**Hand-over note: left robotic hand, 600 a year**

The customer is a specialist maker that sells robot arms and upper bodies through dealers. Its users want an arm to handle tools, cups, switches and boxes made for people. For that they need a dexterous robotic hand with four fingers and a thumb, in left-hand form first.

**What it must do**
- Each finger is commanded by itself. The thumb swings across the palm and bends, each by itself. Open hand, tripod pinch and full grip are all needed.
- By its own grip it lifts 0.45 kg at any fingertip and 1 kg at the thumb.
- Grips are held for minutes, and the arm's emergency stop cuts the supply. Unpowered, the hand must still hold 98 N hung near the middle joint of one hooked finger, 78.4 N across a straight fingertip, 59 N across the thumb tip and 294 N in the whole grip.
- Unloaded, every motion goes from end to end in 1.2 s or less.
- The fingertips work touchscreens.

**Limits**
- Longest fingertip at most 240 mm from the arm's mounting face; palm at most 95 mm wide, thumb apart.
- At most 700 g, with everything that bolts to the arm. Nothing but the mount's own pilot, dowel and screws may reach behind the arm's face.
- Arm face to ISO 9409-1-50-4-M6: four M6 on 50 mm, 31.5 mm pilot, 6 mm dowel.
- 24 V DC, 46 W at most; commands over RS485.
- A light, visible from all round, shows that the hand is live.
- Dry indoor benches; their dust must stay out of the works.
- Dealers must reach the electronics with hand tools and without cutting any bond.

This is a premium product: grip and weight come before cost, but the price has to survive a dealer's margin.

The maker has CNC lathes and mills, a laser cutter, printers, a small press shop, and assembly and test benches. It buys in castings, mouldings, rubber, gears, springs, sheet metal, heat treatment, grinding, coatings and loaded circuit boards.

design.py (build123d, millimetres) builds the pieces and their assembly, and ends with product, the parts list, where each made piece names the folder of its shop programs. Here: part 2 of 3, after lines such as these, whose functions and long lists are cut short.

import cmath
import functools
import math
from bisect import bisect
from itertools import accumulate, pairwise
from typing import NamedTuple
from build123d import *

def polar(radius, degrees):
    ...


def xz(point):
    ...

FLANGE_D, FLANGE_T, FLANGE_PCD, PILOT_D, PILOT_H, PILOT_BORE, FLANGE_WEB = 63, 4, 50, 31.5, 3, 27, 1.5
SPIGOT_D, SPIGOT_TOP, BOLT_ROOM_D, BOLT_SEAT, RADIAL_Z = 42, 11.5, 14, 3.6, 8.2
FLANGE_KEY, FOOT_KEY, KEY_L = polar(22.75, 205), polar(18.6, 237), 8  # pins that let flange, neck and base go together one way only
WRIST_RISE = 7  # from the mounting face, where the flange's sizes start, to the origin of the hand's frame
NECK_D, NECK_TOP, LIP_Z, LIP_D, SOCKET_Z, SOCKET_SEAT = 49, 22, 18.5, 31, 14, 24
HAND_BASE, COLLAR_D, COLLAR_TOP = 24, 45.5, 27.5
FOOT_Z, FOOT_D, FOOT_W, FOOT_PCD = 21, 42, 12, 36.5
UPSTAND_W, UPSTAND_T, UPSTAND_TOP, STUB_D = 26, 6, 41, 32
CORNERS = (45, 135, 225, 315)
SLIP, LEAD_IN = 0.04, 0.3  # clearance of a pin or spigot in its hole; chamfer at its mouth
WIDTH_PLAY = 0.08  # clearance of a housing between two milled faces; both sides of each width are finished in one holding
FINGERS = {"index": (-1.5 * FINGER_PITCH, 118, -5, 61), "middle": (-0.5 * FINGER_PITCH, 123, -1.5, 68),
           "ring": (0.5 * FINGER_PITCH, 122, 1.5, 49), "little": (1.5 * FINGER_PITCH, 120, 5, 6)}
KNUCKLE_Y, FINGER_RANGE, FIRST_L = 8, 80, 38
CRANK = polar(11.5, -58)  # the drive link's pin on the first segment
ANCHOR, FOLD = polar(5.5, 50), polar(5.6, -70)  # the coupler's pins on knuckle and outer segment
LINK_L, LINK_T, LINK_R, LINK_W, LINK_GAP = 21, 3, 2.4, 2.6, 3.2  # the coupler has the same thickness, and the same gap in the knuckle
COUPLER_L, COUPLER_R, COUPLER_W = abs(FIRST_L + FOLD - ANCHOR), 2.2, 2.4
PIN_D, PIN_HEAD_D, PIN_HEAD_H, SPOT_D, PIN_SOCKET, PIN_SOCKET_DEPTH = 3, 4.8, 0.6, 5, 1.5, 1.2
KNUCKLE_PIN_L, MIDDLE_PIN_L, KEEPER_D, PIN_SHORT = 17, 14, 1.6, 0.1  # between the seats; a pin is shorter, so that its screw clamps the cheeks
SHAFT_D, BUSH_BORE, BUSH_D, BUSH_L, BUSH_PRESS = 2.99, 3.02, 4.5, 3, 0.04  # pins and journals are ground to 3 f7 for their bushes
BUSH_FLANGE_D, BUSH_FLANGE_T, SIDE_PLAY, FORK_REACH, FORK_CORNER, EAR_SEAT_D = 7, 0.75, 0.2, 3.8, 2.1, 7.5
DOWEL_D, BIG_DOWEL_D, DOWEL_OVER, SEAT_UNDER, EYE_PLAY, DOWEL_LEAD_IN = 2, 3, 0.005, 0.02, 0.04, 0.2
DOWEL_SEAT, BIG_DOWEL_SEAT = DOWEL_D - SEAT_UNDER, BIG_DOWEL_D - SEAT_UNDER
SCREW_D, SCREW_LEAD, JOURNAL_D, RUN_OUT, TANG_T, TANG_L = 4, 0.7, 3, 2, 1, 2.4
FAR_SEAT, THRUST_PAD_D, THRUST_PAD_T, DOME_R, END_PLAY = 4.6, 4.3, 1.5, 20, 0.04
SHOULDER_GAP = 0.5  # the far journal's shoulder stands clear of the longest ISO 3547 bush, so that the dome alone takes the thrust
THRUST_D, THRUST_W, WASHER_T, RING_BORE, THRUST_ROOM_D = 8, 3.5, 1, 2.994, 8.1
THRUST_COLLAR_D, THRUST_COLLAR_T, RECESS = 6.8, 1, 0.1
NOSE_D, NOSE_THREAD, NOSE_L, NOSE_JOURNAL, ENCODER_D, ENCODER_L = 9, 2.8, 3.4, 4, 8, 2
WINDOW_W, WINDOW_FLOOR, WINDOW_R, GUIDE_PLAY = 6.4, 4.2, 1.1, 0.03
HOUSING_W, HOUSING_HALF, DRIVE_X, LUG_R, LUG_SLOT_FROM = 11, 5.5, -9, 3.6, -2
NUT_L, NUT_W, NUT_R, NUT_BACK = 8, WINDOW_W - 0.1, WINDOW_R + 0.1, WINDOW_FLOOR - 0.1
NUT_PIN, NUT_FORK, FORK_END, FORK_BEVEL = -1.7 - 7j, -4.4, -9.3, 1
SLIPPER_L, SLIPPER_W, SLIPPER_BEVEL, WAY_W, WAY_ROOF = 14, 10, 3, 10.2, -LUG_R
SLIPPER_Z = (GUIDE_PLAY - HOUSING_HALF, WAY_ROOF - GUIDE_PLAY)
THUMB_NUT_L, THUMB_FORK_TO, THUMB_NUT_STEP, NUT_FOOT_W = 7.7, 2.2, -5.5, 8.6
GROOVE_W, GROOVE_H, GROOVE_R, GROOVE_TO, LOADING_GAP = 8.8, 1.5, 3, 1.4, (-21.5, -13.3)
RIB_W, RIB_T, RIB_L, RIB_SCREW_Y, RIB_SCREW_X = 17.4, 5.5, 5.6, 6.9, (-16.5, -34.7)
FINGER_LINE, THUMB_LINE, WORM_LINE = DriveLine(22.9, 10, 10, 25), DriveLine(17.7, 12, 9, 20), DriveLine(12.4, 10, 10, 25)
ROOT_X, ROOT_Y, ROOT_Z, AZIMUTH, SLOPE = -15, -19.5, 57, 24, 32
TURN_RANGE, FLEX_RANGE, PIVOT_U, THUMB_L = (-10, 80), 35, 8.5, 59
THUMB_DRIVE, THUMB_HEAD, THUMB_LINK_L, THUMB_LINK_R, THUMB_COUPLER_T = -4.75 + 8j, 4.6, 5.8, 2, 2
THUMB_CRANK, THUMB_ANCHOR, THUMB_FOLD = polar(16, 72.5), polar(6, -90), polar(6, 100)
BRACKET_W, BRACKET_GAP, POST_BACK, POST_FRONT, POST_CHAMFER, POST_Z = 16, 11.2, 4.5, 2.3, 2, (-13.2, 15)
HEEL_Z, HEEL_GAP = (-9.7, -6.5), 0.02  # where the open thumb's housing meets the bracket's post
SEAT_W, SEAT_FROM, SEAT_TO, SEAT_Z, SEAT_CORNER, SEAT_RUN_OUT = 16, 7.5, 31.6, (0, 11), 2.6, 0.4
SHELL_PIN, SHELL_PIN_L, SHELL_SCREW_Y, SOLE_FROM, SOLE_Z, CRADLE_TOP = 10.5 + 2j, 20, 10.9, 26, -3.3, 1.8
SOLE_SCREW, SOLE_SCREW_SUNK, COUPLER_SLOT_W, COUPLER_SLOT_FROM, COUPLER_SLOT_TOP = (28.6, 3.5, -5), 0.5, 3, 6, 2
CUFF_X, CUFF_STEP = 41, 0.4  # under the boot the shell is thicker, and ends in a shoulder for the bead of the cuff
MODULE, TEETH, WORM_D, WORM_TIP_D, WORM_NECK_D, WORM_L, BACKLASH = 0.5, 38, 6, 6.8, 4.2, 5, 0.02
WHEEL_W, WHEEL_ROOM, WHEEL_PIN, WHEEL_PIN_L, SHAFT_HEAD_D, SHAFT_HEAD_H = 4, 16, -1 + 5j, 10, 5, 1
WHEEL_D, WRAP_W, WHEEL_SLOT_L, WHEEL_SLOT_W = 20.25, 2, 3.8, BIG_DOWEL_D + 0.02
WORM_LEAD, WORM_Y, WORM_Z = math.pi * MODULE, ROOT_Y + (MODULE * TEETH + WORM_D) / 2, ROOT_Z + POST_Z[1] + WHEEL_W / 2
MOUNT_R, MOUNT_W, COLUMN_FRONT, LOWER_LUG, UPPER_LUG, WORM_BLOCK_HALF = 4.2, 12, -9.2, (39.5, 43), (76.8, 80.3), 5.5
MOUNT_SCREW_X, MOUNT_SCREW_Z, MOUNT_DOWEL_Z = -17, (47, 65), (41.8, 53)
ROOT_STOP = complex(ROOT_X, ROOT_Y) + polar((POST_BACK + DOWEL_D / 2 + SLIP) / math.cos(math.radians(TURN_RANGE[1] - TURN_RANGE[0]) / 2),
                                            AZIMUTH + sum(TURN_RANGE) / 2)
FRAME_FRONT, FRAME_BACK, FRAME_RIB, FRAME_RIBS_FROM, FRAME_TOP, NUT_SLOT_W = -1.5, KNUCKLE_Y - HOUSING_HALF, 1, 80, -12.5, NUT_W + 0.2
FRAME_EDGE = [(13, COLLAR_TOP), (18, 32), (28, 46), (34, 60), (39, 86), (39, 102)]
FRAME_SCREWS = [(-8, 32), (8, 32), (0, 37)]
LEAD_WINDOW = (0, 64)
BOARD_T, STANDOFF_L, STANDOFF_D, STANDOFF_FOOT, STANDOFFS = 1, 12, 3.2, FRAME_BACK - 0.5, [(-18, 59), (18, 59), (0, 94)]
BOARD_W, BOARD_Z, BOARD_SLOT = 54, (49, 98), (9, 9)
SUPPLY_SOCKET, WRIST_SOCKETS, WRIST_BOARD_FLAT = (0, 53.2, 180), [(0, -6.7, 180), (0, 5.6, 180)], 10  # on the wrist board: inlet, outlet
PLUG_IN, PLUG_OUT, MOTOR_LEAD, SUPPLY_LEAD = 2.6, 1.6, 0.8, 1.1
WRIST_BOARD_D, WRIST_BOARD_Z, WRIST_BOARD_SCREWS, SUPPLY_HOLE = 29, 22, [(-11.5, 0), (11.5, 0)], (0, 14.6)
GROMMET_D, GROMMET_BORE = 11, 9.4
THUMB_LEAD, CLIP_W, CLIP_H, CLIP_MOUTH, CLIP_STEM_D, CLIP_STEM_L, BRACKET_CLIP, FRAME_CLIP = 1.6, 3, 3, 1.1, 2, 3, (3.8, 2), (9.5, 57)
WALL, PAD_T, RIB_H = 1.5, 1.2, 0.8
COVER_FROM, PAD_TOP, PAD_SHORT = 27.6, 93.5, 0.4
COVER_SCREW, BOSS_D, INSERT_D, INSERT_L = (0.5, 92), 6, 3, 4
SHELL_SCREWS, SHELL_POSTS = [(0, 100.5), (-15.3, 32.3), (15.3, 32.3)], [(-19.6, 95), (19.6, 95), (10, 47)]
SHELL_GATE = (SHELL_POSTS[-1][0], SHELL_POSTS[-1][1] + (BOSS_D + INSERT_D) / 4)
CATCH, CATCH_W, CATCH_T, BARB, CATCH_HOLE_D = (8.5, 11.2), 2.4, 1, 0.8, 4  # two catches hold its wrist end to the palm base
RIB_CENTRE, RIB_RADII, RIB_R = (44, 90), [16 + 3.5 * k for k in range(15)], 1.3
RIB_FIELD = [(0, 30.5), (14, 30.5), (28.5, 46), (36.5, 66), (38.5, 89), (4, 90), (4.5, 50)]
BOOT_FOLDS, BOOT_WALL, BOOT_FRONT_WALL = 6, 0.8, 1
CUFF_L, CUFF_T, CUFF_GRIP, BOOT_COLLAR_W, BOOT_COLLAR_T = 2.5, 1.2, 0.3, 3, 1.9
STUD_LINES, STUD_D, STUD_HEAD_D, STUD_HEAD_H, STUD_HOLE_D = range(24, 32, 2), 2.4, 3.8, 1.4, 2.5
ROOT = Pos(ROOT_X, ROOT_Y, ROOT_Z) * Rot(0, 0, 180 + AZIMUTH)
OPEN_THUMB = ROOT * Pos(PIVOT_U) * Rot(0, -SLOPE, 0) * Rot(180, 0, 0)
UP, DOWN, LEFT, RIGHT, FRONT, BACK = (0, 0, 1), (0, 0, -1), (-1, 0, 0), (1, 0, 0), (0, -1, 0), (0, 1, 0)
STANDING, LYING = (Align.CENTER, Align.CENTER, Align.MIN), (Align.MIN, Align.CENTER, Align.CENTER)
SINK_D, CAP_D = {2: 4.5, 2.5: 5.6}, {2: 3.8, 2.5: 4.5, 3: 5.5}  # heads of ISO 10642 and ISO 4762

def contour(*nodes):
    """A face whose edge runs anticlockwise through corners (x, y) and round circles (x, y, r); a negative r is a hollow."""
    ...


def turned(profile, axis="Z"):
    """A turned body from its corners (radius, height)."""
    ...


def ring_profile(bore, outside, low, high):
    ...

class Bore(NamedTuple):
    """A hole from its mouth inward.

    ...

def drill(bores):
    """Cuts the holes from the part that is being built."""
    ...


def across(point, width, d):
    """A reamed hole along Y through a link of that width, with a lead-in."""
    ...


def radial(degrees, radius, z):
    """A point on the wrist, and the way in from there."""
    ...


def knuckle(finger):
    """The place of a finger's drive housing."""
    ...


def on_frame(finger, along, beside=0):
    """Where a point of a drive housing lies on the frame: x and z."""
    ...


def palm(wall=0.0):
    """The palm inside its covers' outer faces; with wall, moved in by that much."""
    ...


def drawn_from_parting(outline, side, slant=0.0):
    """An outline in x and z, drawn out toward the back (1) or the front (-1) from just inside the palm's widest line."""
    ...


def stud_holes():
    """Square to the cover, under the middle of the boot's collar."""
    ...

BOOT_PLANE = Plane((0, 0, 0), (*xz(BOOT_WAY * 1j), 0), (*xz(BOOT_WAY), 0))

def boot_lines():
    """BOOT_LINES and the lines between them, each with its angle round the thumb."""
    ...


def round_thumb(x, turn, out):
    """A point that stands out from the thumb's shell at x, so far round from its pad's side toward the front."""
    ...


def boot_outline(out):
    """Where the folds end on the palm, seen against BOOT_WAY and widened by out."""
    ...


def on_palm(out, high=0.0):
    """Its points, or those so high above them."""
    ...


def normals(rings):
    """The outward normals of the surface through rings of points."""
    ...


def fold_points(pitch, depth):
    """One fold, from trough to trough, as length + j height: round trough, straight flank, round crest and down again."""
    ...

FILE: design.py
@functools.cache
def boot_folds():
    """Rings on the middle of the wall: the folds, which stand out from a smooth line, and the plain skirt that follows it to the palm."""
    lines, heights = [], []
    for (turn, x, flare, _, _, near, far, share, depth), foot in zip(boot_lines(), on_palm(0, BOOT_COLLAR_T + 0.3)):
        start = round_thumb(x, turn, CUFF_STEP + CUFF_T - BOOT_WALL / 2 + flare)
        out = (round_thumb(x, turn, 9) - start).normalized()
        line = Edge.make_bezier(start, (2 * start + foot) / 3 + out * near, (start + 2 * foot) / 3 + out * far, foot)
        pitch = share * line.length / BOOT_FOLDS
        wave = [n * pitch + point for n in range(BOOT_FOLDS) for point in fold_points(pitch, depth)]
        wave += [complex(line.length * (share + (1 - share) * k / 3)) for k in range(4)]
        lines.append([(line @ (p.real / line.length), line % (p.real / line.length)) for p in wave])
        heights.append([p.imag for p in wave])
    rings = [*zip(*lines)]
    return [[point + way.cross(ring[k - 1][0] - ring[(k + 1) % len(ring)][0]).normalized() * heights[k][i] for k, (point, way) in enumerate(ring)]
            for i, ring in enumerate(rings)]


def boot_wall(side):
    """The boot's outside (1) or inside (-1) from the cuff to the collar, as runs of rings."""
    middle, lines = boot_folds(), boot_lines()
    walls = [BOOT_WALL + (BOOT_FRONT_WALL - BOOT_WALL) * max(polar(1, line[0]).imag, 0) for line in lines]
    rings = [[p + n * (side * wall / 2) for p, n, wall in zip(*pair, walls)] for pair in zip(middle, normals(middle))]
    rings[0] = [round_thumb(x, turn, CUFF_STEP + CUFF_T + flare + (side * wall - BOOT_WALL) / 2) for (turn, x, flare, *_), wall in zip(lines, walls)]
    sleeve = [(CUFF_X + CUFF_L, CUFF_STEP + CUFF_T)] if side > 0 else [(CUFF_X + CUFF_L, -CUFF_GRIP), (CUFF_X, -CUFF_GRIP), (CUFF_X, CUFF_STEP)]
    cuff = [[round_thumb(x, line[0], out) for line in lines] for x, out in sleeve]
    collar = [on_palm(BOOT_COLLAR_W, BOOT_COLLAR_T), on_palm(BOOT_COLLAR_W)] if side > 0 else [on_palm(-BOOT_WALL), on_palm(BOOT_COLLAR_W)]
    ends = [0, *(i for i in range(10 * BOOT_FOLDS) if i % 5 in (2, 3)), 10 * BOOT_FOLDS, len(rings) - 1]
    return [*pairwise([*cuff, rings[0]]), *(rings[a:b + 1] for a, b in pairwise(ends)), *pairwise([rings[-1], *collar])]


def closed(points):
    return Wire([Edge.make_spline(points, periodic=True, parameters=list(range(len(points) + 1)))])


def skin(runs):
    return [face for run in runs for face in Shell.make_loft([closed(ring) for ring in run]).faces()]


def boot_studs():
    """Each has a pointed head, which is pushed through the back cover and catches behind it."""
    stud = turned([(0, -0.8), (STUD_D / 2, -0.8), (STUD_D / 2, WALL), (STUD_HEAD_D / 2, WALL + 0.1), (STUD_HEAD_D / 2, WALL + 0.4),
                   (STUD_D / 3, WALL + STUD_HEAD_H), (0, WALL + STUD_HEAD_H)])
    return [Plane(hole.at, z_dir=hole.along) * stud for hole in stud_holes()]


def make_thumb_boot():
    """A smooth sleeve whose bead grips behind the thumb's shoulder, the folds, and a collar that lies flat on the palm."""
    outside, inside = boot_wall(1), boot_wall(-1)
    with BuildPart() as boot:
        add(Solid(Shell(skin([*outside, *inside, (outside[0][0], inside[0][0])]))).fix())
        add(boot_studs())
    return boot.part


def palm_ribs():
    """Round ribs on arcs about a point beside the palm, below the little finger. They run low at both ends."""
    face, field, ribs = palm(-PAD_T), contour(*RIB_FIELD), []
    for radius in RIB_RADII:
        for run in (Edge.make_circle(radius, Plane((*RIB_CENTRE, 0)), 175, 270) & field).edges():
            spots = [face.find_intersection_points(Axis((p.X, -40, p.Y), BACK))[0] for p in run.positions([k / 8 for k in range(9)])]
            path = Edge.make_spline([point - normal * (RIB_R - RIB_H * (1 if 0 < k < 8 else 0.4)) for k, (point, normal) in enumerate(spots)])
            ribs.append(Solid.sweep(Face(Wire.make_circle(RIB_R, Plane(path @ 0, (path % 0).cross(spots[0][1].cross(path % 0)) * -1, path % 0))),
                                    Wire([path])))
    return ribs


def pad_zone():
    """From the collar up to a hollow edge under the knuckles."""
    return drawn_from_parting(contour((-60, COVER_FROM), (60, COVER_FROM), (60, PAD_TOP), (10, PAD_TOP + 399, -400), (-60, PAD_TOP + 5)),
                              -1).moved(Pos(0, -PAD_SHORT))


@functools.cache
def pad_outside():
    with BuildPart() as pad:
        add(palm(-PAD_T))
        add(pad_zone(), mode=Mode.INTERSECT)
        add(palm_ribs())
        with BuildSketch(BOOT_PLANE):  # the opening for the boot's collar
            add(Face(closed(boot_outline(BOOT_COLLAR_W + 0.1))))
        extrude(amount=60, mode=Mode.SUBTRACT)
    return pad.part


def make_palm_pad():
    with BuildPart() as pad:
        add(pad_outside())
        add(palm(), mode=Mode.SUBTRACT)
    return pad.part


# ---------------------------------------------------------------- wrist

ARM_SIDE = [(0, FLANGE_T - FLANGE_WEB), (PILOT_BORE / 2, FLANGE_T - FLANGE_WEB), (PILOT_BORE / 2, -PILOT_H), (PILOT_D / 2 - 0.5, -PILOT_H),
            (PILOT_D / 2, 0.5 - PILOT_H), (PILOT_D / 2, 0), (FLANGE_D / 2 - 0.4, 0), (FLANGE_D / 2, 0.4)]
HAND_SIDE = [(FLANGE_D / 2, FLANGE_T - 0.2), (FLANGE_D / 2 - 0.2, FLANGE_T), ((SPIGOT_D - SLIP) / 2, FLANGE_T),
             ((SPIGOT_D - SLIP) / 2, SPIGOT_TOP - 0.5), ((SPIGOT_D - SLIP) / 2 - 0.5, SPIGOT_TOP), (PILOT_D / 2, SPIGOT_TOP),
             (PILOT_D / 2, FLANGE_T), (0, FLANGE_T)]
FLANGE_BOLTS = [xz(polar(FLANGE_PCD / 2, a - 45)) for a in CORNERS]
FLANGE_HOLES = [*(Bore((*at, BOLT_SEAT), DOWN, 6.6, BOLT_SEAT, sink=12) for at in FLANGE_BOLTS),
                Bore((*xz(polar(FLANGE_PCD / 2, 45)), 0), UP, 6, FLANGE_T, "ream", 6.6),
                Bore((*xz(FLANGE_KEY), 0), UP, DOWEL_SEAT, FLANGE_T, "ream", DOWEL_D + 2 * DOWEL_LEAD_IN),
                *(Bore(*radial(a, SPIGOT_D / 2, RADIAL_Z), 2.5, 6.5, "tap") for a in CORNERS)]


def make_mounting_flange():
    with BuildPart() as flange:
        add(turned([*ARM_SIDE, *HAND_SIDE]))
        with BuildSketch(Plane.XY.offset(BOLT_SEAT)):
            with Locations(*FLANGE_BOLTS):
                Circle(BOLT_ROOM_D / 2)
        extrude(amount=SPIGOT_TOP, mode=Mode.SUBTRACT)
        drill(FLANGE_HOLES)
    return flange.part


NECK_FROM = FLANGE_T - WRIST_RISE
NECK_PROFILE = [(SPIGOT_D / 2 + 0.4, NECK_FROM), (NECK_D / 2, NECK_FROM), (NECK_D / 2, NECK_TOP - 5), (NECK_D / 2 - 1, NECK_TOP),
                (FOOT_D / 2, NECK_TOP), (FOOT_D / 2, FOOT_Z), (LIP_D / 2, FOOT_Z), (LIP_D / 2, LIP_Z), (SPIGOT_D / 2, LIP_Z),
                (SPIGOT_D / 2, NECK_FROM + 0.4)]
FOOT_SCREWS = [xz(polar(FOOT_PCD / 2, a)) for a in CORNERS]
NECK_HOLES = [*(Bore((*at, FOOT_Z), DOWN, 2.9, FOOT_Z - LIP_Z) for at in FOOT_SCREWS),
              *(Bore(*radial(a, NECK_D / 2, RADIAL_Z - WRIST_RISE), 2.9, 3.8, sink=SINK_D[2.5]) for a in CORNERS),
              Bore((*xz(FOOT_KEY), FOOT_Z), DOWN, DOWEL_D + 0.05, FOOT_Z - LIP_Z, sink=DOWEL_D + 2 * DOWEL_LEAD_IN),
              Bore((*xz(FLANGE_KEY), NECK_FROM), UP, DOWEL_D + 0.05, KEY_L - FLANGE_T + 0.8, sink=DOWEL_D + 2 * DOWEL_LEAD_IN),
              Bore((0, NECK_D / 2 + 0.1, SOCKET_Z), FRONT, 8.5, NECK_D / 2 + 0.1 - SOCKET_SEAT, "flat"),
              Bore((0, SOCKET_SEAT, SOCKET_Z), FRONT, 7, 3.6, "tap")]


def make_wrist_neck():
    with BuildPart() as neck:
        add(turned(NECK_PROFILE))
        drill(NECK_HOLES)
    return neck.part


LIGHT_RING_PROFILE = ring_profile(FOOT_D + 0.2, COLLAR_D + 0.5, NECK_TOP, HAND_BASE - 0.05)


def make_light_ring():
    with BuildPart() as ring:
        add(turned(LIGHT_RING_PROFILE))
    return ring.part


BOARD_BOSS_Z = WRIST_BOARD_Z + BOARD_T
BASE_PROFILE = [(0, FOOT_Z), ((FOOT_D - SLIP) / 2 - LEAD_IN, FOOT_Z), ((FOOT_D - SLIP) / 2, FOOT_Z + LEAD_IN), ((FOOT_D - SLIP) / 2, HAND_BASE),
                (COLLAR_D / 2, HAND_BASE),
                (COLLAR_D / 2, COLLAR_TOP - 0.4), (COLLAR_D / 2 - 0.4, COLLAR_TOP), (STUB_D / 2, COLLAR_TOP), (STUB_D / 2, UPSTAND_TOP),
                (0, UPSTAND_TOP)]
BASE_HOLES = [*(Bore((*at, FOOT_Z), UP, 2.5, COLLAR_TOP - FOOT_Z, "tap") for at in FOOT_SCREWS),
              *(Bore((*at, BOARD_BOSS_Z), UP, 2, COLLAR_TOP - BOARD_BOSS_Z, "tap") for at in WRIST_BOARD_SCREWS),
              Bore((*SUPPLY_HOLE, COLLAR_TOP), DOWN, GROMMET_D, COLLAR_TOP - HAND_BASE),
              *(Bore((x, FRAME_BACK, z), BACK, 3, UPSTAND_T, "tap") for x, z in FRAME_SCREWS)]
BASE_KEY_HOLE = Bore((*xz(FOOT_KEY), COLLAR_TOP), DOWN, DOWEL_SEAT, COLLAR_TOP - FOOT_Z, "ream", DOWEL_D + 2 * DOWEL_LEAD_IN)
CATCH_HOLES = [Bore((side * CATCH[0], CATCH[1], COLLAR_TOP), DOWN, CATCH_HOLE_D, BARB + 0.3, "flat") for side in (1, -1)]


def make_palm_base():
    with BuildPart() as base:
        add(turned(BASE_PROFILE))
        with BuildSketch(Plane.XY.offset(COLLAR_TOP)):  # the upstand that carries the frame
            Circle(COLLAR_D)
            with Locations((0, FRAME_BACK + UPSTAND_T / 2)):
                RectangleRounded(UPSTAND_W, UPSTAND_T, 1, mode=Mode.SUBTRACT)
        extrude(amount=UPSTAND_TOP, mode=Mode.SUBTRACT)
        with BuildSketch(Plane.XY.offset(HAND_BASE)):  # four feet, with the light passing between them
            Circle(COLLAR_D)
            with PolarLocations(LIP_D / 2, len(CORNERS), CORNERS[0]):
                Rectangle(FOOT_W, FOOT_W, align=LYING[:2], mode=Mode.SUBTRACT)
        extrude(amount=FOOT_Z - HAND_BASE, mode=Mode.SUBTRACT)
        with BuildSketch(Plane.XY.offset(HAND_BASE)):  # bosses for the board
            with Locations(*WRIST_BOARD_SCREWS):
                Circle(2)
        extrude(amount=BOARD_BOSS_Z - HAND_BASE)
        drill([*BASE_HOLES, BASE_KEY_HOLE, *CATCH_HOLES])
    return base.part


def make_wrist_board():
    """It hangs under the palm base, its lamps inside the light ring."""
    with BuildPart() as board:
        with BuildSketch():
            Circle(WRIST_BOARD_D / 2)
            with Locations((0, WRIST_BOARD_D / 2)):
                Rectangle(WRIST_BOARD_D, WRIST_BOARD_D - 2 * WRIST_BOARD_FLAT, mode=Mode.SUBTRACT)
            with Locations(*WRIST_BOARD_SCREWS):
                Circle(1.1, mode=Mode.SUBTRACT)
        extrude(amount=BOARD_T)
    return board.part


# ---------------------------------------------------------------- palm frame

FRAME_T = FRAME_BACK - FRAME_FRONT
HOUSING_SCREWS = [on_frame(f, x, side * RIB_SCREW_Y) for f in FINGERS for x in RIB_SCREW_X for side in (1, -1)]
FRAME_HOLES = [*(Bore((x, FRAME_FRONT, z), BACK, 2.2, FRAME_T) for x, z in (*HOUSING_SCREWS, *SHELL_SCREWS)),
               *(Bore((x, FRAME_FRONT, z), BACK, 3.4, FRAME_T) for x, z in (*FRAME_SCREWS, SHELL_GATE)),
               Bore((FRAME_CLIP[0], FRAME_FRONT, FRAME_CLIP[1]), BACK, CLIP_STEM_D, FRAME_T),
               *(Bore((x, FRAME_FRONT, z), BACK, 2, FRAME_T, "tap") for x, z in STANDOFFS),
               *(Bore((MOUNT_SCREW_X, FRAME_BACK, z), FRONT, 2.9, FRAME_T, sink=SINK_D[2.5]) for z in MOUNT_SCREW_Z),
               *(Bore((MOUNT_SCREW_X, FRAME_BACK, z), FRONT, DOWEL_D + EYE_PLAY, FRAME_T, "ream") for z in MOUNT_DOWEL_Z),
               *(Bore((side * FRAME_EDGE[4][0], *COVER_SCREW), (-side, 0, 0), 2, 5, "tap", core=0.7) for side in (1, -1))]
STANDOFF_SEATS = [Bore((x, FRAME_BACK, z), FRONT, 4, FRAME_BACK - STANDOFF_FOOT, "flat") for x, z in STANDOFFS]


def make_palm_frame():
    top = [on_frame(finger, FRAME_TOP, side * 8.3) for finger in reversed(FINGERS) for side in (1, -1)]
    outline = contour(*FRAME_EDGE, *top, *((-x, z) for x, z in reversed(FRAME_EDGE)))
    with BuildPart() as frame:
        with BuildSketch(Plane.XZ.offset(-FRAME_FRONT)):
            add(outline)
        extrude(amount=-FRAME_T)
        with BuildSketch(Plane.XZ.offset(-FRAME_BACK)):  # ribs that locate the four drive housings
            add(outline & contour((-29, FRAME_RIBS_FROM), (29, FRAME_RIBS_FROM), (29, 120), (-29, 120)))
            for finger in FINGERS:
                add(contour(*(on_frame(finger, x, y * (RIB_W + WIDTH_PLAY) / 2) for x, y in ((-50, -1), (-50, 1), (0, 1), (0, -1)))),
                    mode=Mode.SUBTRACT)
            with Locations(STANDOFFS[2], SHELL_SCREWS[0]):
                Rectangle(8, 9, mode=Mode.SUBTRACT)
        extrude(amount=-FRAME_RIB)
        with BuildSketch(Plane.XZ):  # slots for the nuts' forks, the leads' window, lightening windows
            for finger in FINGERS:
                foot, y = DRIVE_X - FINGER_LINE.window, NUT_SLOT_W / 2
                add(contour((*on_frame(finger, foot, 2.2 - y), 2.2), (*on_frame(finger, foot, y - 2.2), 2.2), on_frame(finger, 0, y),
                            on_frame(finger, 0, -y)))
            with Locations(LEAD_WINDOW):
                RectangleRounded(12, 20, 4)
            add(contour((26, 64, 2.5), (28, 73, 2.5), (15, 73, 2.5), (15, 66, 2.5)))
            add(contour((-26, 64, 2.5), (-25, 73, 2.5), (-28.5, 73, 2.5)))
        extrude(amount=10, both=True, mode=Mode.SUBTRACT)
        drill([*FRAME_HOLES, *STANDOFF_SEATS])
    return frame.part


def make_control_board():
    """Built with x across the hand, y toward the wrist and its parts on top, facing the back cover."""
    low, high = BOARD_Z
    with BuildPart() as board:
        with BuildSketch():
            with Locations((0, -(low + high) / 2)):
                RectangleRounded(BOARD_W, high - low, 2)
            with Locations((LEAD_WINDOW[0], -LEAD_WINDOW[1])):
                RectangleRounded(*BOARD_SLOT, 1, mode=Mode.SUBTRACT)
            with Locations(*((x, -z) for x, z in STANDOFFS)):
                Circle(1.1, mode=Mode.SUBTRACT)
        extrude(amount=BOARD_T)
    return board.part


# ---------------------------------------------------------------- screw drives

def drive_holes(mouth, way, line, beyond=0.2):
    """In line from the housing's end: room for collar and thrust bearing, the far seat for pad and bush, and the gearmotor's thread."""
    return [Bore(mouth, way, THRUST_ROOM_D, line.length - line.window + beyond, "flat"),
            Bore(mouth, way, BUSH_D, line.length + FAR_SEAT, "ream"),
            Bore(mouth, way, NOSE_D, NOSE_THREAD + 0.75, "tap", NOSE_D + 0.3, 0.8)]


def nut_window(window):
    """The pocket in which the nut slides, in the drive's frame."""
    with BuildPart() as pocket:
        with BuildSketch(Plane.XY.offset(WINDOW_FLOOR)):
            with Locations((-window / 2, 0)):
                RectangleRounded(window, WINDOW_W, WINDOW_R)
        extrude(amount=-12)
    return pocket.part


HOUSING_END, WAY_FROM = DRIVE_X - FINGER_LINE.length, DRIVE_X - FINGER_LINE.window
HOUSING_HOLES = [*drive_holes((HOUSING_END, 0, 0), RIGHT, FINGER_LINE), across(0, HOUSING_W, BUSH_D), across(ANCHOR, HOUSING_W, DOWEL_SEAT),
                 *(Bore((x, side * RIB_SCREW_Y, -HOUSING_HALF), UP, 2, RIB_T, "tap") for x in RIB_SCREW_X for side in (1, -1))]


def make_drive_housing():
    """Knuckle and drive body in one; its origin is the knuckle's axis. The ends of the window are the finger's stops."""
    with BuildPart() as housing:
        with BuildSketch(Plane.XZ):
            add(contour((HOUSING_END, -HOUSING_HALF), (WAY_FROM, -HOUSING_HALF), (WAY_FROM, WAY_ROOF), (0, 0, LUG_R),
                        (*xz(ANCHOR), COUPLER_R), (-2, HOUSING_HALF), (HOUSING_END, HOUSING_HALF)))
        extrude(amount=HOUSING_W / 2, both=True)
        with BuildSketch(Plane.XY.offset(-HOUSING_HALF)):  # side ribs for the screws
            with Locations(*((x, 0) for x in RIB_SCREW_X)):
                Rectangle(RIB_L, RIB_W)
        extrude(amount=RIB_T)
        with BuildSketch(Plane.XY.offset(WAY_ROOF)):  # the slipper's way, between the feet of the front rib
            with Locations((RIB_SCREW_X[0], 0)):
                Rectangle(RIB_L, WAY_W)
        extrude(amount=-HOUSING_HALF, mode=Mode.SUBTRACT)
        add(Pos(DRIVE_X) * nut_window(FINGER_LINE.window), mode=Mode.SUBTRACT)
        with Locations((LUG_SLOT_FROM, 0, 0)):  # slot for the coupler
            Box(10, LINK_GAP, 20, align=LYING, mode=Mode.SUBTRACT)
        drill(HOUSING_HOLES)
    return housing.part


DOME_X = FAR_SEAT - THRUST_PAD_T - END_PLAY
THRUST_PAD_PROFILE = [(0, 0), (THRUST_PAD_D / 2, 0), (THRUST_PAD_D / 2, THRUST_PAD_T - LEAD_IN), (THRUST_PAD_D / 2 - LEAD_IN, THRUST_PAD_T),
                      (0, THRUST_PAD_T)]


def make_thrust_pad():
    """Its chamfer goes to the floor of the seat."""
    return turned_part(THRUST_PAD_PROFILE)


def make_thrust_washer():
    """With 78.4 N on a straight fingertip, toward the palm, the screw's collar puts 37 MPa on it."""
    return turned_part(ring_profile(JOURNAL_D + 0.1, THRUST_D, 0, THRUST_W))


def shaft_profile(line, middle):
    """Along X: the near journal, the collar, the corners of the middle, and the far journal with stock for its dome."""
    r, end, tip = JOURNAL_D / 2, -line.collar - THRUST_W - NOSE_JOURNAL, DOME_X + 0.06
    return [(0, end), (r - 0.2, end), (r, end + 0.2), (r, -line.collar), (THRUST_COLLAR_D / 2, -line.collar),
            (THRUST_COLLAR_D / 2, THRUST_COLLAR_T - line.collar), *middle, (SHAFT_D / 2, -SHOULDER_GAP), (SHAFT_D / 2, tip - LEAD_IN),
            (SHAFT_D / 2 - LEAD_IN, tip), (0, tip)]


def screw_profile(line):
    neck = THRUST_COLLAR_T - line.collar
    return shaft_profile(line, [(JOURNAL_D / 2, neck), (JOURNAL_D / 2, neck + RUN_OUT), (SCREW_D / 2, neck + RUN_OUT),
                                (SCREW_D / 2, -SHOULDER_GAP)])


def drive_shaft(profile):
    """Domed at its far end, and slotted for the gearmotor's tang."""
    with BuildPart() as shaft:
        add(turned(profile, "X"))
        with Locations((DOME_X - DOME_R, 0, 0)):
            Sphere(DOME_R, rotation=(0, 0, 90), mode=Mode.INTERSECT)
        with Locations((profile[0][1], 0, 0)):
            Box(2 * TANG_L, TANG_T, 2 * JOURNAL_D, mode=Mode.SUBTRACT)
    return shaft.part


def make_finger_screw():
    return drive_shaft(screw_profile(FINGER_LINE))


def make_thumb_screw():
    return drive_shaft(screw_profile(THUMB_LINE))


NUT_HOLES = [Bore((NUT_L / 2, 0, 0), LEFT, SCREW_D, NUT_L, "tap"), across(NUT_PIN, NUT_W, DOWEL_SEAT)._replace(sink=0)]
SLIPPER_TO, THUMB_NUT_FROM = SLIPPER_L - NUT_L / 2, NUT_L / 2 - THUMB_NUT_L
NUT_FOOT_Z = (WINDOW_FLOOR - GROOVE_H + GUIDE_PLAY, WINDOW_FLOOR - GUIDE_PLAY)


def fork_slot():
    """Takes the link's slot out of the nut that is being built."""
    add(Solid.make_box(4 * NUT_L, LINK_GAP, NUT_L, Plane((-2 * NUT_L, -LINK_GAP / 2, NUT_FORK - NUT_L))), mode=Mode.SUBTRACT)


def make_nut():
    """A crosshead, whose fork carries the drive link and stiffens the slipper. The link's moment goes into the way, and none into the screw."""
    rear, (under, over) = -NUT_L / 2, SLIPPER_Z
    with BuildPart() as nut:
        with BuildSketch(Plane.XY.offset(over)):
            RectangleRounded(NUT_L, NUT_W, NUT_R)
        extrude(amount=NUT_BACK - over)
        with BuildSketch(Plane.XY.offset(under)):
            with Locations((rear + SLIPPER_L / 2, 0)):
                Rectangle(SLIPPER_L, SLIPPER_W)
        extrude(amount=over - under)
        with BuildSketch(Plane.XZ):
            add(contour((rear, under), (rear, FORK_END + FORK_BEVEL), (rear + FORK_BEVEL, FORK_END), (SLIPPER_TO - SLIPPER_BEVEL, FORK_END),
                        (SLIPPER_TO, FORK_END + SLIPPER_BEVEL), (SLIPPER_TO, under)))
        extrude(amount=NUT_W / 2, both=True)
        fork_slot()
        drill(NUT_HOLES)
    return nut.part

def make_thumb_nut():
    """A crosshead on a foot. With 59 N on the tip, one end of the foot lifts with 550 N, which puts 140 MPa in the grooves' 7075 walls."""
    rear, front, (under, over) = THUMB_NUT_FROM, NUT_L / 2, NUT_FOOT_Z
    with BuildPart() as nut:
        for width, low in ((NUT_W, FORK_END), (NUT_FOOT_W, under)):
            with BuildSketch(Plane.XY.offset(over)):
                with Locations(((rear + front) / 2, 0)):
                    RectangleRounded(THUMB_NUT_L, width, NUT_R)
            extrude(amount=low - over)
        with BuildSketch(Plane.XZ):  # the fork is stepped back from the bracket's pin, and bevelled for the boot
            add(contour((rear, over), (rear, FORK_END + FORK_BEVEL), (rear + FORK_BEVEL, FORK_END), (THUMB_FORK_TO - FORK_BEVEL, FORK_END),
                        (THUMB_FORK_TO, FORK_END + FORK_BEVEL), (THUMB_FORK_TO, THUMB_NUT_STEP), (front, THUMB_NUT_STEP), (front, over)))
        extrude(amount=NUT_FOOT_W, both=True, mode=Mode.INTERSECT)
        fork_slot()
        drill(NUT_HOLES)
    return nut.part


def eyes(ends, thickness):
    """The holes of a link, from its pins: place and diameter."""
    return [across(point, thickness, d + EYE_PLAY) for point, d in ends]


def link(outline, holes):
    """A flat link, lying about its middle plane."""
    with BuildPart() as plate:
        with BuildSketch(Plane.XZ):
            add(outline)
        extrude(amount=holes[0].depth / 2, both=True)
        drill(holes)
    return plate.part


def dog_bone(length, eye, shank):
    neck = math.sqrt((eye + 2) ** 2 - (shank / 2 + 2) ** 2) + 0.1
    return contour((0, 0, eye), (neck, -shank / 2 - 2, -2), (length - neck, -shank / 2 - 2, -2), (length, 0, eye),
                   (length - neck, shank / 2 + 2, -2), (neck, shank / 2 + 2, -2))


LINK_EYES, COUPLER_EYES = (eyes(((0, DOWEL_D), (length, DOWEL_D)), LINK_T) for length in (LINK_L, COUPLER_L))
THUMB_LINK_EYES = eyes(((0, DOWEL_D), (THUMB_LINK_L, BIG_DOWEL_D)), LINK_T)
THUMB_COUPLER_EYES = eyes(((THUMB_ANCHOR, BIG_DOWEL_D), (THUMB_L + THUMB_FOLD, DOWEL_D)), THUMB_COUPLER_T)
THUMB_COUPLER_PATH = [(*xz(THUMB_ANCHOR), 1.6), (19, -0.9, 1.8), (THUMB_L - 8, 0.3, 1.4), (THUMB_L - 4.7, 3.9, 1.4),
                      (*xz(THUMB_L + THUMB_FOLD), 1.4)]


def make_drive_link():
    return link(dog_bone(LINK_L, LINK_R, LINK_W), LINK_EYES)


def make_thumb_link():
    return link(contour((0, 0, THUMB_LINK_R), (THUMB_LINK_L, 0, LINK_R)), THUMB_LINK_EYES)


def make_coupler():
    return link(dog_bone(COUPLER_L, COUPLER_R, COUPLER_W), COUPLER_EYES)


def make_thumb_coupler():
    """Built in the thumb's frame; it is bent to pass between the motor and the tip's pin."""
    with BuildSketch() as outline:
        for a, b in pairwise(THUMB_COUPLER_PATH):
            add(contour(a, b))
        for point, eye in ((THUMB_ANCHOR, LINK_R), (THUMB_L + THUMB_FOLD, COUPLER_R)):
            with Locations(xz(point)):
                Circle(eye)
    return link(outline.sketch, THUMB_COUPLER_EYES)


def pin_profile(length):
    """A headed pivot pin for cheeks of that width. It is tapped at its far end, and held by a socket while its screw clamps it in them."""
    r, head, end = SHAFT_D / 2, PIN_HEAD_D / 2, PIN_SHORT - length
    return [(0, end), (r - 0.15, end), (r, end + 0.15), (r, 0), (head, 0), (head, PIN_HEAD_H - 0.3), (head - 0.5, PIN_HEAD_H), (0, PIN_HEAD_H)]


def pin_thread(length):
    return Bore((0, 0, PIN_SHORT - length), UP, KEEPER_D, 3.7, "tap", core=1.1)


SOCKET_PILOT = Bore((0, 0, PIN_HEAD_H), DOWN, PIN_SOCKET - 0.05, PIN_SOCKET_DEPTH + 0.6)


def pivot_pin(length):
    with BuildPart() as pin:
        add(turned(pin_profile(length)))
        with BuildSketch(Plane.XY.offset(PIN_HEAD_H)):
            RegularPolygon(PIN_SOCKET / 2, 6, major_radius=False)
        extrude(amount=-PIN_SOCKET_DEPTH, mode=Mode.SUBTRACT)
        drill([pin_thread(length), SOCKET_PILOT])
    return pin.part


def make_knuckle_pin():
    return pivot_pin(KNUCKLE_PIN_L)


def make_middle_pin():
    return pivot_pin(MIDDLE_PIN_L)


def make_root_pin():
    return pivot_pin(BRACKET_W)


# ---------------------------------------------------------------- thumb root and drive

THUMB_DRIVE_AT = Pos(THUMB_DRIVE.real, 0, THUMB_DRIVE.imag) * Rot(0, 180, 0)
THUMB_END = THUMB_DRIVE.real + THUMB_LINE.length
THUMB_HOUSING_HOLES = [*drive_holes((THUMB_END, 0, THUMB_DRIVE.imag), LEFT, THUMB_LINE), across(0, HOUSING_W, BUSH_D),
                       across(SHELL_PIN, SEAT_W, DOWEL_SEAT),
                       *(Bore((SHELL_PIN.real, side * SEAT_W / 2, THUMB_DRIVE.imag), (0, -side, 0), 2, (SEAT_W - GROOVE_W) / 2, "tap")
                         for side in (1, -1)),
                       *(Bore((SOLE_SCREW[0], side * SOLE_SCREW[1], SOLE_Z), UP, 2, CRADLE_TOP - SOLE_Z, "tap") for side in (1, -1))]


def on_bracket(point):
    """A point of the open thumb, as u + jz on the root bracket."""
    return PIVOT_U + point.conjugate() * polar(1, SLOPE)


def on_thumb(point):
    """A point u + jz of the root bracket, on the open thumb."""
    return ((point - PIVOT_U) / polar(1, SLOPE)).conjugate()


def make_thumb_housing():
    """The thumb's drive body, with a cradle under the gearhead; its origin is the flexion axis.

    Its heel is the open thumb's stop, and the far end of the window the flexed one's.
    """
    x, z = xz(THUMB_DRIVE)
    high, head, heel = z + HOUSING_HALF, z + THUMB_HEAD, [xz(on_thumb(complex(POST_FRONT + HEEL_GAP, h))) for h in HEEL_Z]
    gap_from, gap_to = (x - end for end in reversed(LOADING_GAP))
    with BuildPart() as housing:
        with BuildSketch(Plane.XZ):
            add(contour((0, 0, 3.5), (7, -4.4, -4.2), (SOLE_FROM, SOLE_Z), (SEAT_TO, SOLE_Z), (SEAT_TO, CRADLE_TOP), (THUMB_END, CRADLE_TOP),
                        (THUMB_END, high), (gap_to - 1.5, high), (gap_to - 3, head), (heel[0][0], head), *heel))
        extrude(amount=HOUSING_W / 2, both=True)
        with BuildSketch(Plane.XZ):  # seats for the shell; the motor's lead lies in the rebate under one of them
            add(contour((SEAT_FROM, SEAT_Z[0]), (SEAT_TO, SEAT_Z[0]), (SEAT_TO, CRADLE_TOP), (THUMB_END, CRADLE_TOP), (THUMB_END, SEAT_Z[1]),
                        (SEAT_FROM, SEAT_Z[1])))
        extrude(amount=SEAT_W / 2, both=True)
        add(THUMB_DRIVE_AT * nut_window(THUMB_LINE.window), mode=Mode.SUBTRACT)
        for start, corner, height in ((gap_from, WINDOW_R, 12), (x - GROOVE_TO, GROOVE_R, GROOVE_H)):  # the gap and the grooves for the nut's foot
            with BuildSketch(Plane.XY.offset(z - WINDOW_FLOOR)):
                with Locations(((start + gap_to) / 2, 0)):
                    RectangleRounded(gap_to - start, GROOVE_W, corner)
            extrude(amount=height, mode=Mode.SUBTRACT)
        with BuildSketch(Plane.XY.offset(COUPLER_SLOT_TOP)):
            with Locations((SEAT_TO, 0)):
                SlotOverall(2 * (SEAT_TO - COUPLER_SLOT_FROM), COUPLER_SLOT_W)
        extrude(amount=-8, mode=Mode.SUBTRACT)
        drill(THUMB_HOUSING_HOLES)
    return housing.part


BRACKET_HOLES = [Bore((0, 0, POST_Z[1]), DOWN, JOURNAL_D, POST_Z[1] - POST_Z[0], "ream", JOURNAL_D + 2 * LEAD_IN),
                 Bore((*xz(WHEEL_PIN), POST_Z[1]), DOWN, BIG_DOWEL_SEAT, WHEEL_PIN_L - WHEEL_W + 0.6, "ream", BIG_DOWEL_D + 2 * LEAD_IN),
                 Bore((-POST_BACK, 0, 0), RIGHT, 3, POST_BACK - 0.5, "tap"), Bore((-POST_BACK, *BRACKET_CLIP), RIGHT, CLIP_STEM_D, CLIP_STEM_L + 0.5),
                 across(on_bracket(0), BRACKET_W, PIN_D), *(across(on_bracket(p), BRACKET_W, BIG_DOWEL_SEAT) for p in (THUMB_CRANK, THUMB_ANCHOR))]


def make_root_bracket():
    """A post on the root shaft, with a fork for the thumb, its link and its coupler."""
    low, high = POST_Z
    with BuildPart() as bracket:
        with BuildSketch(Plane.XZ):
            add(contour((-POST_BACK, low), (*xz(on_bracket(THUMB_CRANK)), 2.8), (8.7, 12, -4.2), (4.5, high), (-POST_BACK, high)))
        extrude(amount=BRACKET_W / 2, both=True)
        chamfer(bracket.edges().filter_by(Axis.Z).group_by(Axis.X)[0], POST_CHAMFER)
        with Locations((POST_FRONT, 0, 0)):  # the fork
            Box(30, BRACKET_GAP, 40, align=LYING, mode=Mode.SUBTRACT)
        drill(BRACKET_HOLES)
    return bracket.part


WORM_FROM = ROOT_X - WHEEL_ROOM / 2
WORM_BLOCK = (WORM_FROM - FAR_SEAT - 1.2, WORM_FROM + WORM_LINE.length)
MOUNT_HOLES = [*drive_holes((WORM_BLOCK[1], WORM_Y, WORM_Z), LEFT, WORM_LINE, WORM_LINE.window),
               Bore((ROOT_X, ROOT_Y, UPPER_LUG[1]), DOWN, BUSH_D, UPPER_LUG[1] - LOWER_LUG[0], "ream"),
               Bore((*xz(ROOT_STOP), LOWER_LUG[0]), UP, DOWEL_SEAT, LOWER_LUG[1] - LOWER_LUG[0], "ream", DOWEL_D + 2 * DOWEL_LEAD_IN),
               *(Bore((MOUNT_SCREW_X, FRAME_FRONT, z), FRONT, 2.5, 5.2, "tap", core=1.2) for z in MOUNT_SCREW_Z),
               *(Bore((MOUNT_SCREW_X, FRAME_FRONT, z), FRONT, DOWEL_SEAT, KEY_L - FRAME_T + 0.6, "ream", DOWEL_D + 2 * DOWEL_LEAD_IN)
                 for z in MOUNT_DOWEL_Z)]


def mount_plan():
    """Column and lugs, seen from above."""
    half, shoulder = MOUNT_W / 2, WORM_Y - WORM_BLOCK_HALF - 2.5
    return contour((ROOT_X, ROOT_Y, MOUNT_R), (ROOT_X + half, shoulder), (ROOT_X + half, FRAME_FRONT), (ROOT_X - half, FRAME_FRONT),
                   (ROOT_X - half, shoulder))


def make_thumb_mount():
    """A column with two lugs for the root shaft's bushes, and a block for the worm and its motor."""
    with BuildPart() as mount:
        with BuildSketch(Plane.XY.offset(LOWER_LUG[0])):
            add(mount_plan())
        extrude(amount=UPPER_LUG[1] - LOWER_LUG[0])
        with BuildSketch(Plane.XZ.offset(-WORM_Y)):  # the block, with a round corner at each side of the column
            (left, right), foot, side = WORM_BLOCK, WORM_Z - WORM_BLOCK_HALF, MOUNT_W / 2 + MOUNT_R
            add(contour((left, foot), (ROOT_X - side, foot - MOUNT_R, -MOUNT_R), (ROOT_X - MOUNT_W / 2, foot - side),
                        (ROOT_X + MOUNT_W / 2, foot - side), (ROOT_X + side, foot - MOUNT_R, -MOUNT_R), (right, foot),
                        (right, UPPER_LUG[1]), (left, UPPER_LUG[1])))
        extrude(amount=WORM_BLOCK_HALF, both=True)
        with BuildSketch(Plane.XZ.offset(-COLUMN_FRONT)):  # the jaw in which bracket and wheel turn
            with Locations((ROOT_X, (LOWER_LUG[1] + UPPER_LUG[0]) / 2)):
                RectangleRounded(WHEEL_ROOM, UPPER_LUG[0] - LOWER_LUG[1], 2)
        extrude(amount=20, mode=Mode.SUBTRACT)
        drill(MOUNT_HOLES)
    return mount.part


WORM_ROOT_D, WORM_MIDDLE = WORM_D - 2.5 * MODULE, -WHEEL_ROOM / 2
WORM_PROFILE = shaft_profile(WORM_LINE, [(WORM_NECK_D / 2, THRUST_COLLAR_T - WORM_LINE.collar), (WORM_NECK_D / 2, WORM_MIDDLE - WORM_L / 2),
                                         (WORM_TIP_D / 2, WORM_MIDDLE - WORM_L / 2), (WORM_TIP_D / 2, WORM_MIDDLE + WORM_L / 2),
                                         (WORM_NECK_D / 2, WORM_MIDDLE + WORM_L / 2), (WORM_NECK_D / 2, -SHOULDER_GAP)])
FLANK = math.tan(math.radians(20))
WORM_GROOVE_FLOOR = WORM_LEAD / 2 + BACKLASH - (WORM_D - WORM_ROOT_D) * FLANK


def make_worm():
    """Right-handed, with a groove facing the wheel at its middle."""
    start, rise = WORM_MIDDLE - 2 * WORM_LEAD, WORM_TIP_D / 2 + 0.1 - WORM_ROOT_D / 2
    with BuildPart() as groove:
        with BuildLine() as path:
            Helix(WORM_LEAD, WORM_LEAD, WORM_D / 2)
        with BuildSketch(Plane.XZ):
            half = WORM_GROOVE_FLOOR / 2
            add(contour((WORM_ROOT_D / 2, -half), (WORM_ROOT_D / 2 + rise, -half - rise * FLANK), (WORM_ROOT_D / 2 + rise, half + rise * FLANK),
                        (WORM_ROOT_D / 2, half)))
        sweep(path=path.line, is_frenet=True)
    with BuildPart() as worm:
        add(drive_shaft(WORM_PROFILE))
        for k in range(4):
            add(Plane((start + k * WORM_LEAD, 0, 0), (0, 1, 0), (1, 0, 0)) * groove.part, mode=Mode.SUBTRACT)
    return worm.part


HELIX, PITCH_R, CENTRES = math.degrees(math.atan(MODULE / WORM_D)), MODULE * TEETH / 2, WORM_Y - ROOT_Y
THROAT_R, HOB_R = WORM_D / 2 - MODULE, WORM_D / 2 + 1.25 * MODULE
ROUGH_SHIFT = (HOB_R - math.sqrt(HOB_R ** 2 - (WRAP_W / 2) ** 2)) / MODULE
WHEEL_BORE = Bore((0, 0, WHEEL_W / 2), DOWN, JOURNAL_D, WHEEL_W, "ream", JOURNAL_D + 2 * LEAD_IN)


def tooth_gap(z):
    """What a hob of the worm's form leaves at height z of the wheel, about +X. There its thread is a rack that rolls on the pitch circle."""
    def thread(reach, side):
        r = math.hypot(CENTRES - reach, z)
        return side * (WORM_LEAD / 4 + BACKLASH / 2 - (r - WORM_D / 2) * FLANK) + WORM_LEAD * math.asin(z / r) / math.tau

    def flank(reach, side):
        contact = (PITCH_R - reach) * 0.002 / (thread(reach + 0.001, side) - thread(reach - 0.001, side))
        return complex(reach, contact) * cmath.rect(1, (thread(reach, side) - contact) / PITCH_R)

    root, tip = CENTRES - math.sqrt(HOB_R ** 2 - z * z), WHEEL_D / 2 - 0.05
    low, high = ([Vector(*xz(p), z) for p in (cmath.rect(root, thread(root, side) / PITCH_R),
                                              *(flank(root + (tip - root) * k / 6, side) for k in range(1, 7)))] for side in (-1, 1))
    return Wire([Edge.make_spline(low, parameters=list(range(7))), Edge.make_line(low[-1], high[-1]),
                 Edge.make_spline(high[::-1], parameters=list(range(7))), Edge.make_line(high[0], low[0])])


@functools.cache
def wheel_blank():
    """Throated to the worm, with the shaft's bore and the pin's slot."""
    with BuildPart() as blank:
        Cylinder(WHEEL_D / 2, WHEEL_W)
        Torus(CENTRES, THROAT_R, mode=Mode.SUBTRACT)
        with BuildSketch():
            with Locations(xz(WHEEL_PIN)):
                SlotOverall(WHEEL_SLOT_L, WHEEL_SLOT_W, rotation=math.degrees(cmath.phase(WHEEL_PIN)))
        extrude(amount=WHEEL_W, both=True, mode=Mode.SUBTRACT)
        drill([WHEEL_BORE])
    return blank.part


def make_worm_wheel():
    """Its teeth wrap round the worm over WRAP_W, and run on at its lead angle to both faces. One of them points at the worm."""
    wrap, run = [tooth_gap(side * WRAP_W / 2) for side in (-1, 0, 1)], (WHEEL_W - WRAP_W) / 2 + 0.1
    twist = math.degrees(run * math.tan(math.radians(HELIX)) / PITCH_R)
    ends = [Solid.make_loft([wrap[side + 1], Pos(0, 0, side * run) * Rot(0, 0, side * twist) * wrap[side + 1]]) for side in (-1, 1)]
    cutter = Solid.make_loft(wrap) + ends
    with BuildPart() as wheel:
        add(wheel_blank())
        with PolarLocations(0, TEETH, -90 - AZIMUTH + 180 / TEETH):
            add(cutter, mode=Mode.SUBTRACT)
    return wheel.part


SHAFT_FROM, SHAFT_TO = LOWER_LUG[0] - 0.1 - ROOT_Z, UPPER_LUG[1] + 0.3 - ROOT_Z
SHAFT_FLAT, SHAFT_FLAT_L = 1.1, 4  # from the axis. The set screw on it only keeps the shaft in the bracket: the shaft carries no torque
SHAFT_PROFILE = [(0, SHAFT_FROM - SHAFT_HEAD_H), (SHAFT_HEAD_D / 2, SHAFT_FROM - SHAFT_HEAD_H), (SHAFT_HEAD_D / 2, SHAFT_FROM),
                 (SHAFT_D / 2, SHAFT_FROM), (SHAFT_D / 2, SHAFT_TO - LEAD_IN), (JOURNAL_D / 2 - LEAD_IN, SHAFT_TO), (0, SHAFT_TO)]


def make_root_shaft():
    with BuildPart() as shaft:
        add(turned(SHAFT_PROFILE))
        with Locations((-SHAFT_FLAT - 1, 0, 0)):
            Box(2, 2 * JOURNAL_D, SHAFT_FLAT_L, mode=Mode.SUBTRACT)
    return shaft.part


# ---------------------------------------------------------------- bought parts

def turned_part(profile, axis="Z"):
    with BuildPart() as part:
        add(turned(profile, axis))
    return part.part


def screw(kind, d, length):
    """A standard screw: its head bears on z = 0, and its shank points to -z."""
    r, cap, sink = d / 2, CAP_D.get(d, 0) / 2, SINK_D.get(d, 0) / 2
    heads = {"cap": [(r, 0), (cap, 0), (cap, d), (0, d)],
             "pan": [(r, 0), (d, 0), (d, 0.35 * d), (0.6 * d, 0.8 * d), (0, 0.8 * d)],
             "wafer": [(r, 0), (2.25, 0), (2.25, 0.3), (1.8, 0.6), (0, 0.6)],
             "sunk": [(r, r - sink), (sink, 0), (0, 0)], "set": [(r, 0), (0, 0)]}
    top = heads[kind][-1][1]
    with BuildPart() as part:
        add(turned([(0, -length), (0.75 * r, -length), (r, 0.12 * d - length), *heads[kind]]))
        with BuildSketch(Plane.XY.offset(top)):
            if kind == "pan":
                Rectangle(d, 0.25 * d)
                Rectangle(0.25 * d, d)
            else:
                RegularPolygon({"cap": 0.38, "sunk": 0.31, "wafer": 0.28, "set": 0.23}[kind] * d, 6, major_radius=False)
        extrude(amount=-0.45 * d, mode=Mode.SUBTRACT)
    return part.part


def dowel(d, length):
    """A plain hardened pin, from z = 0 down."""
    r = (d + DOWEL_OVER) / 2
    return turned_part([(0, -length), (r - 0.2, -length), (r, 0.3 - length), (r, -0.1), (r - 0.1, 0), (0, 0)])


def bush(length, flange=0.0):
    """A wrapped bush as pressed in, from z = 0 down; a flange stands on z = 0."""
    bore, r = BUSH_BORE / 2, (BUSH_D + BUSH_PRESS) / 2
    top = [(r, 0), (BUSH_FLANGE_D / 2, 0), (BUSH_FLANGE_D / 2, flange)] if flange else [(r, 0)]
    return turned_part([(bore + 0.15, flange - length), (r - 0.2, flange - length), (r, flange - length + 0.4), *top, (bore + 0.15, flange),
                        (bore, flange - 0.15), (bore, flange - length + 0.15)])


def gearmotor_case(line):
    """Threaded nose with its bush, gearhead with two flats for a spanner, motor and encoder, along -X from the nose's face."""
    r, joint, rear = line.motor_d / 2, -NOSE_L - line.gearhead_l, -NOSE_L - line.gearhead_l - line.motor_l
    bore, pilot, nose, floor = JOURNAL_D / 2 + 0.02, (THRUST_ROOM_D - 0.1) / 2, NOSE_D / 2, -NOSE_JOURNAL - 2
    with BuildPart() as case:
        add(turned([(bore, -LEAD_IN), (bore + LEAD_IN, 0), (pilot, 0), (pilot, NOSE_THREAD - NOSE_L), (nose, NOSE_THREAD - NOSE_L), (nose, -NOSE_L),
                    (r, -NOSE_L), (r, joint + 0.2), (r - 0.2, joint), (r, joint - 0.2), (r, rear), (ENCODER_D / 2, rear),
                    (ENCODER_D / 2, rear - ENCODER_L), (0, rear - ENCODER_L), (0, floor), (bore, floor)], "X"))
        with Locations(*((-NOSE_L - 3, side * r, 0) for side in (1, -1))):
            Box(3, 1, 2 * r, mode=Mode.SUBTRACT)
    return case.part


def make_gearmotor_output():
    """Its tang is pointed, and finds the slot as the gearmotor is screwed in."""
    face, half = -NOSE_JOURNAL - 0.1, (TANG_T - SLIP) / 2
    with BuildPart() as output:
        add(turned([(0, face - 1.85), (JOURNAL_D / 2, face - 1.85), (JOURNAL_D / 2, face), (0, face)], "X"))
        with BuildSketch():
            add(contour((face, -half), (face + TANG_L - 0.6, -half), (face + TANG_L - 0.1, -0.15), (face + TANG_L - 0.1, 0.15),
                        (face + TANG_L - 0.6, half), (face, half)))
        extrude(amount=JOURNAL_D / 2 - 0.2, both=True)
    return output.part


def standoff(length):
    r = STANDOFF_D / 2
    return turned_part([(0, -3.5), (1, -3.5), (1, 0), (r, 0), (r, length), (1, length), (1, length - 5), (0, length - 5)])


def make_lead_clip():
    """An open saddle on a push-in stem. It stands on z = 0, and the lead snaps in along X."""
    r = CLIP_STEM_D / 2 + 0.04
    with BuildPart() as clip:
        with BuildSketch(Plane.YZ):
            with Locations((0, CLIP_H / 2)):
                RectangleRounded(CLIP_W, CLIP_H, 0.4)
                Circle(THUMB_LEAD / 2, mode=Mode.SUBTRACT)
            with Locations((0, CLIP_H)):
                Rectangle(CLIP_MOUTH, CLIP_H, mode=Mode.SUBTRACT)
        extrude(amount=CLIP_W / 2, both=True)
        add(turned([(0, -CLIP_STEM_L), (r - LEAD_IN, -CLIP_STEM_L), (r, LEAD_IN - CLIP_STEM_L), (r, 0), (0, 0)]))
    return clip.part


def make_grommet():
    r, high = GROMMET_D / 2 + 0.04, COLLAR_TOP - HAND_BASE
    return turned_part([(GROMMET_BORE / 2, -0.8), (r + 0.5, -0.8), (r + 0.5, 0), (r, 0), (r, high - LEAD_IN), (r - LEAD_IN, high),
                        (GROMMET_BORE / 2, high)])


def make_socket():
    """A size 00 push-pull socket with four contacts and an M7 x 0.5 thread; its flange bears on z = 0."""
    with BuildPart() as socket:
        add(turned([(0, -9), (2.5, -9), (2.5, -5.5), (3.5, -5.5), (3.5, 0), (4, 0), (4, 0.7), (3.7, 1), (2.3, 1), (2.3, -3), (0, -3)]))
        with Locations((0, 0, -3)), PolarLocations(1.1, 4, 45):
            Cylinder(0.3, 2.5, align=STANDING)
    return socket.part


def board_socket(width, back, mouth, height):
    """A side-entry socket with a key; it stands on z = 0, its mouth toward -y."""
    with BuildPart() as socket:
        with Locations((0, -(back + mouth) / 2, 0)):
            Box(width, mouth - back, height, align=STANDING)
        add(board_plug(width - SLIP, back, mouth, height), mode=Mode.SUBTRACT)
    return socket.part


def board_plug(width, back, mouth, height):
    with BuildPart() as plug:
        with BuildSketch(Plane.XZ.offset(mouth - PLUG_IN)):
            with Locations((0, height / 2)):
                Rectangle(width - 1.6, height - 0.8)
            with Locations((0, height - 0.8)):
                Rectangle(width - 0.8, 0.5)
        extrude(amount=PLUG_IN + PLUG_OUT)
    return plug.part


# ---------------------------------------------------------------- linkages

ON_ARM = Pos(0, 0, PILOT_H)
IN_HAND = ON_ARM * Pos(0, 0, WRIST_RISE)


def meeting(p, a, q, b, near):
    """The point a from p and b from q that lies nearest to near."""
    span = abs(q - p)
    turn = math.acos((a * a + span * span - b * b) / (2 * a * span))
    return min((p + (q - p) / span * cmath.rect(a, side * turn) for side in (1, -1)), key=lambda point: abs(point - near))


def place(point, way=1):
    """The place of a piece whose origin lies at a point of the XZ plane, with its X along way."""
    return Pos(point.real, 0, point.imag) * Rot(0, -math.degrees(cmath.phase(way)), 0)


def on_pin(frame, point, y, side=1):
    """The place of a pin, screw or bush whose z runs along the frame's Y."""
    return frame * Pos(point.real, y, point.imag) * Rot(-90 * side, 0, 0)


def finger_places(finger):
    """Housing, drive, nut, link, first segment, coupler and outer segment of a finger as drawn."""
    base, turn = IN_HAND * knuckle(finger), polar(1, -FINGERS[finger][3])
    crank, joint = CRANK * turn, FIRST_L * turn
    pin = complex(crank.real - math.sqrt(LINK_L ** 2 - (crank - NUT_PIN).imag ** 2), NUT_PIN.imag)
    fold = meeting(ANCHOR, COUPLER_L, joint, abs(FOLD), joint + FOLD * turn * turn)
    return {"housing": base, "drive": base * Pos(DRIVE_X), "nut": base * place(pin - NUT_PIN), "link": base * place(pin, crank - pin),
            "first": base * place(0, turn), "spring": base * place(joint, turn), "fold": (fold - joint) / FOLD / turn,
            "coupler": base * place(ANCHOR, fold - ANCHOR), "outer": base * place(joint, (fold - joint) / FOLD)}


F = [finger_places(finger) for finger in FINGERS]
ROOT_AT, THUMB, WORM_AT = IN_HAND * ROOT, IN_HAND * OPEN_THUMB, IN_HAND * Pos(WORM_FROM, WORM_Y, WORM_Z) * Rot(0, 0, 180)
THUMB_NUT_LINE = (THUMB_DRIVE - NUT_PIN).imag
THUMB_NUT_PIN = complex(THUMB_CRANK.real + math.sqrt(THUMB_LINK_L ** 2 - (THUMB_CRANK.imag - THUMB_NUT_LINE) ** 2), THUMB_NUT_LINE)
T = {"drive": THUMB * THUMB_DRIVE_AT, "nut": THUMB * place(THUMB_NUT_PIN + NUT_PIN, -1),
     "link": THUMB * place(THUMB_NUT_PIN, THUMB_CRANK - THUMB_NUT_PIN), "outer": THUMB * Pos(THUMB_L)}
DRIVES = [*((f["drive"], FINGER_LINE) for f in F), (T["drive"], THUMB_LINE), (WORM_AT, WORM_LINE)]
MOTORS = [at * Pos(NOSE_L - line.length) for at, line in DRIVES]
BEARINGS = [at * Pos(-line.collar) * Rot(0, -90, 0) for at, line in DRIVES]
ROOT_BUSHES = [IN_HAND * Pos(ROOT_X, ROOT_Y, LOWER_LUG[1]), IN_HAND * Pos(ROOT_X, ROOT_Y, UPPER_LUG[0]) * Rot(180, 0, 0)]
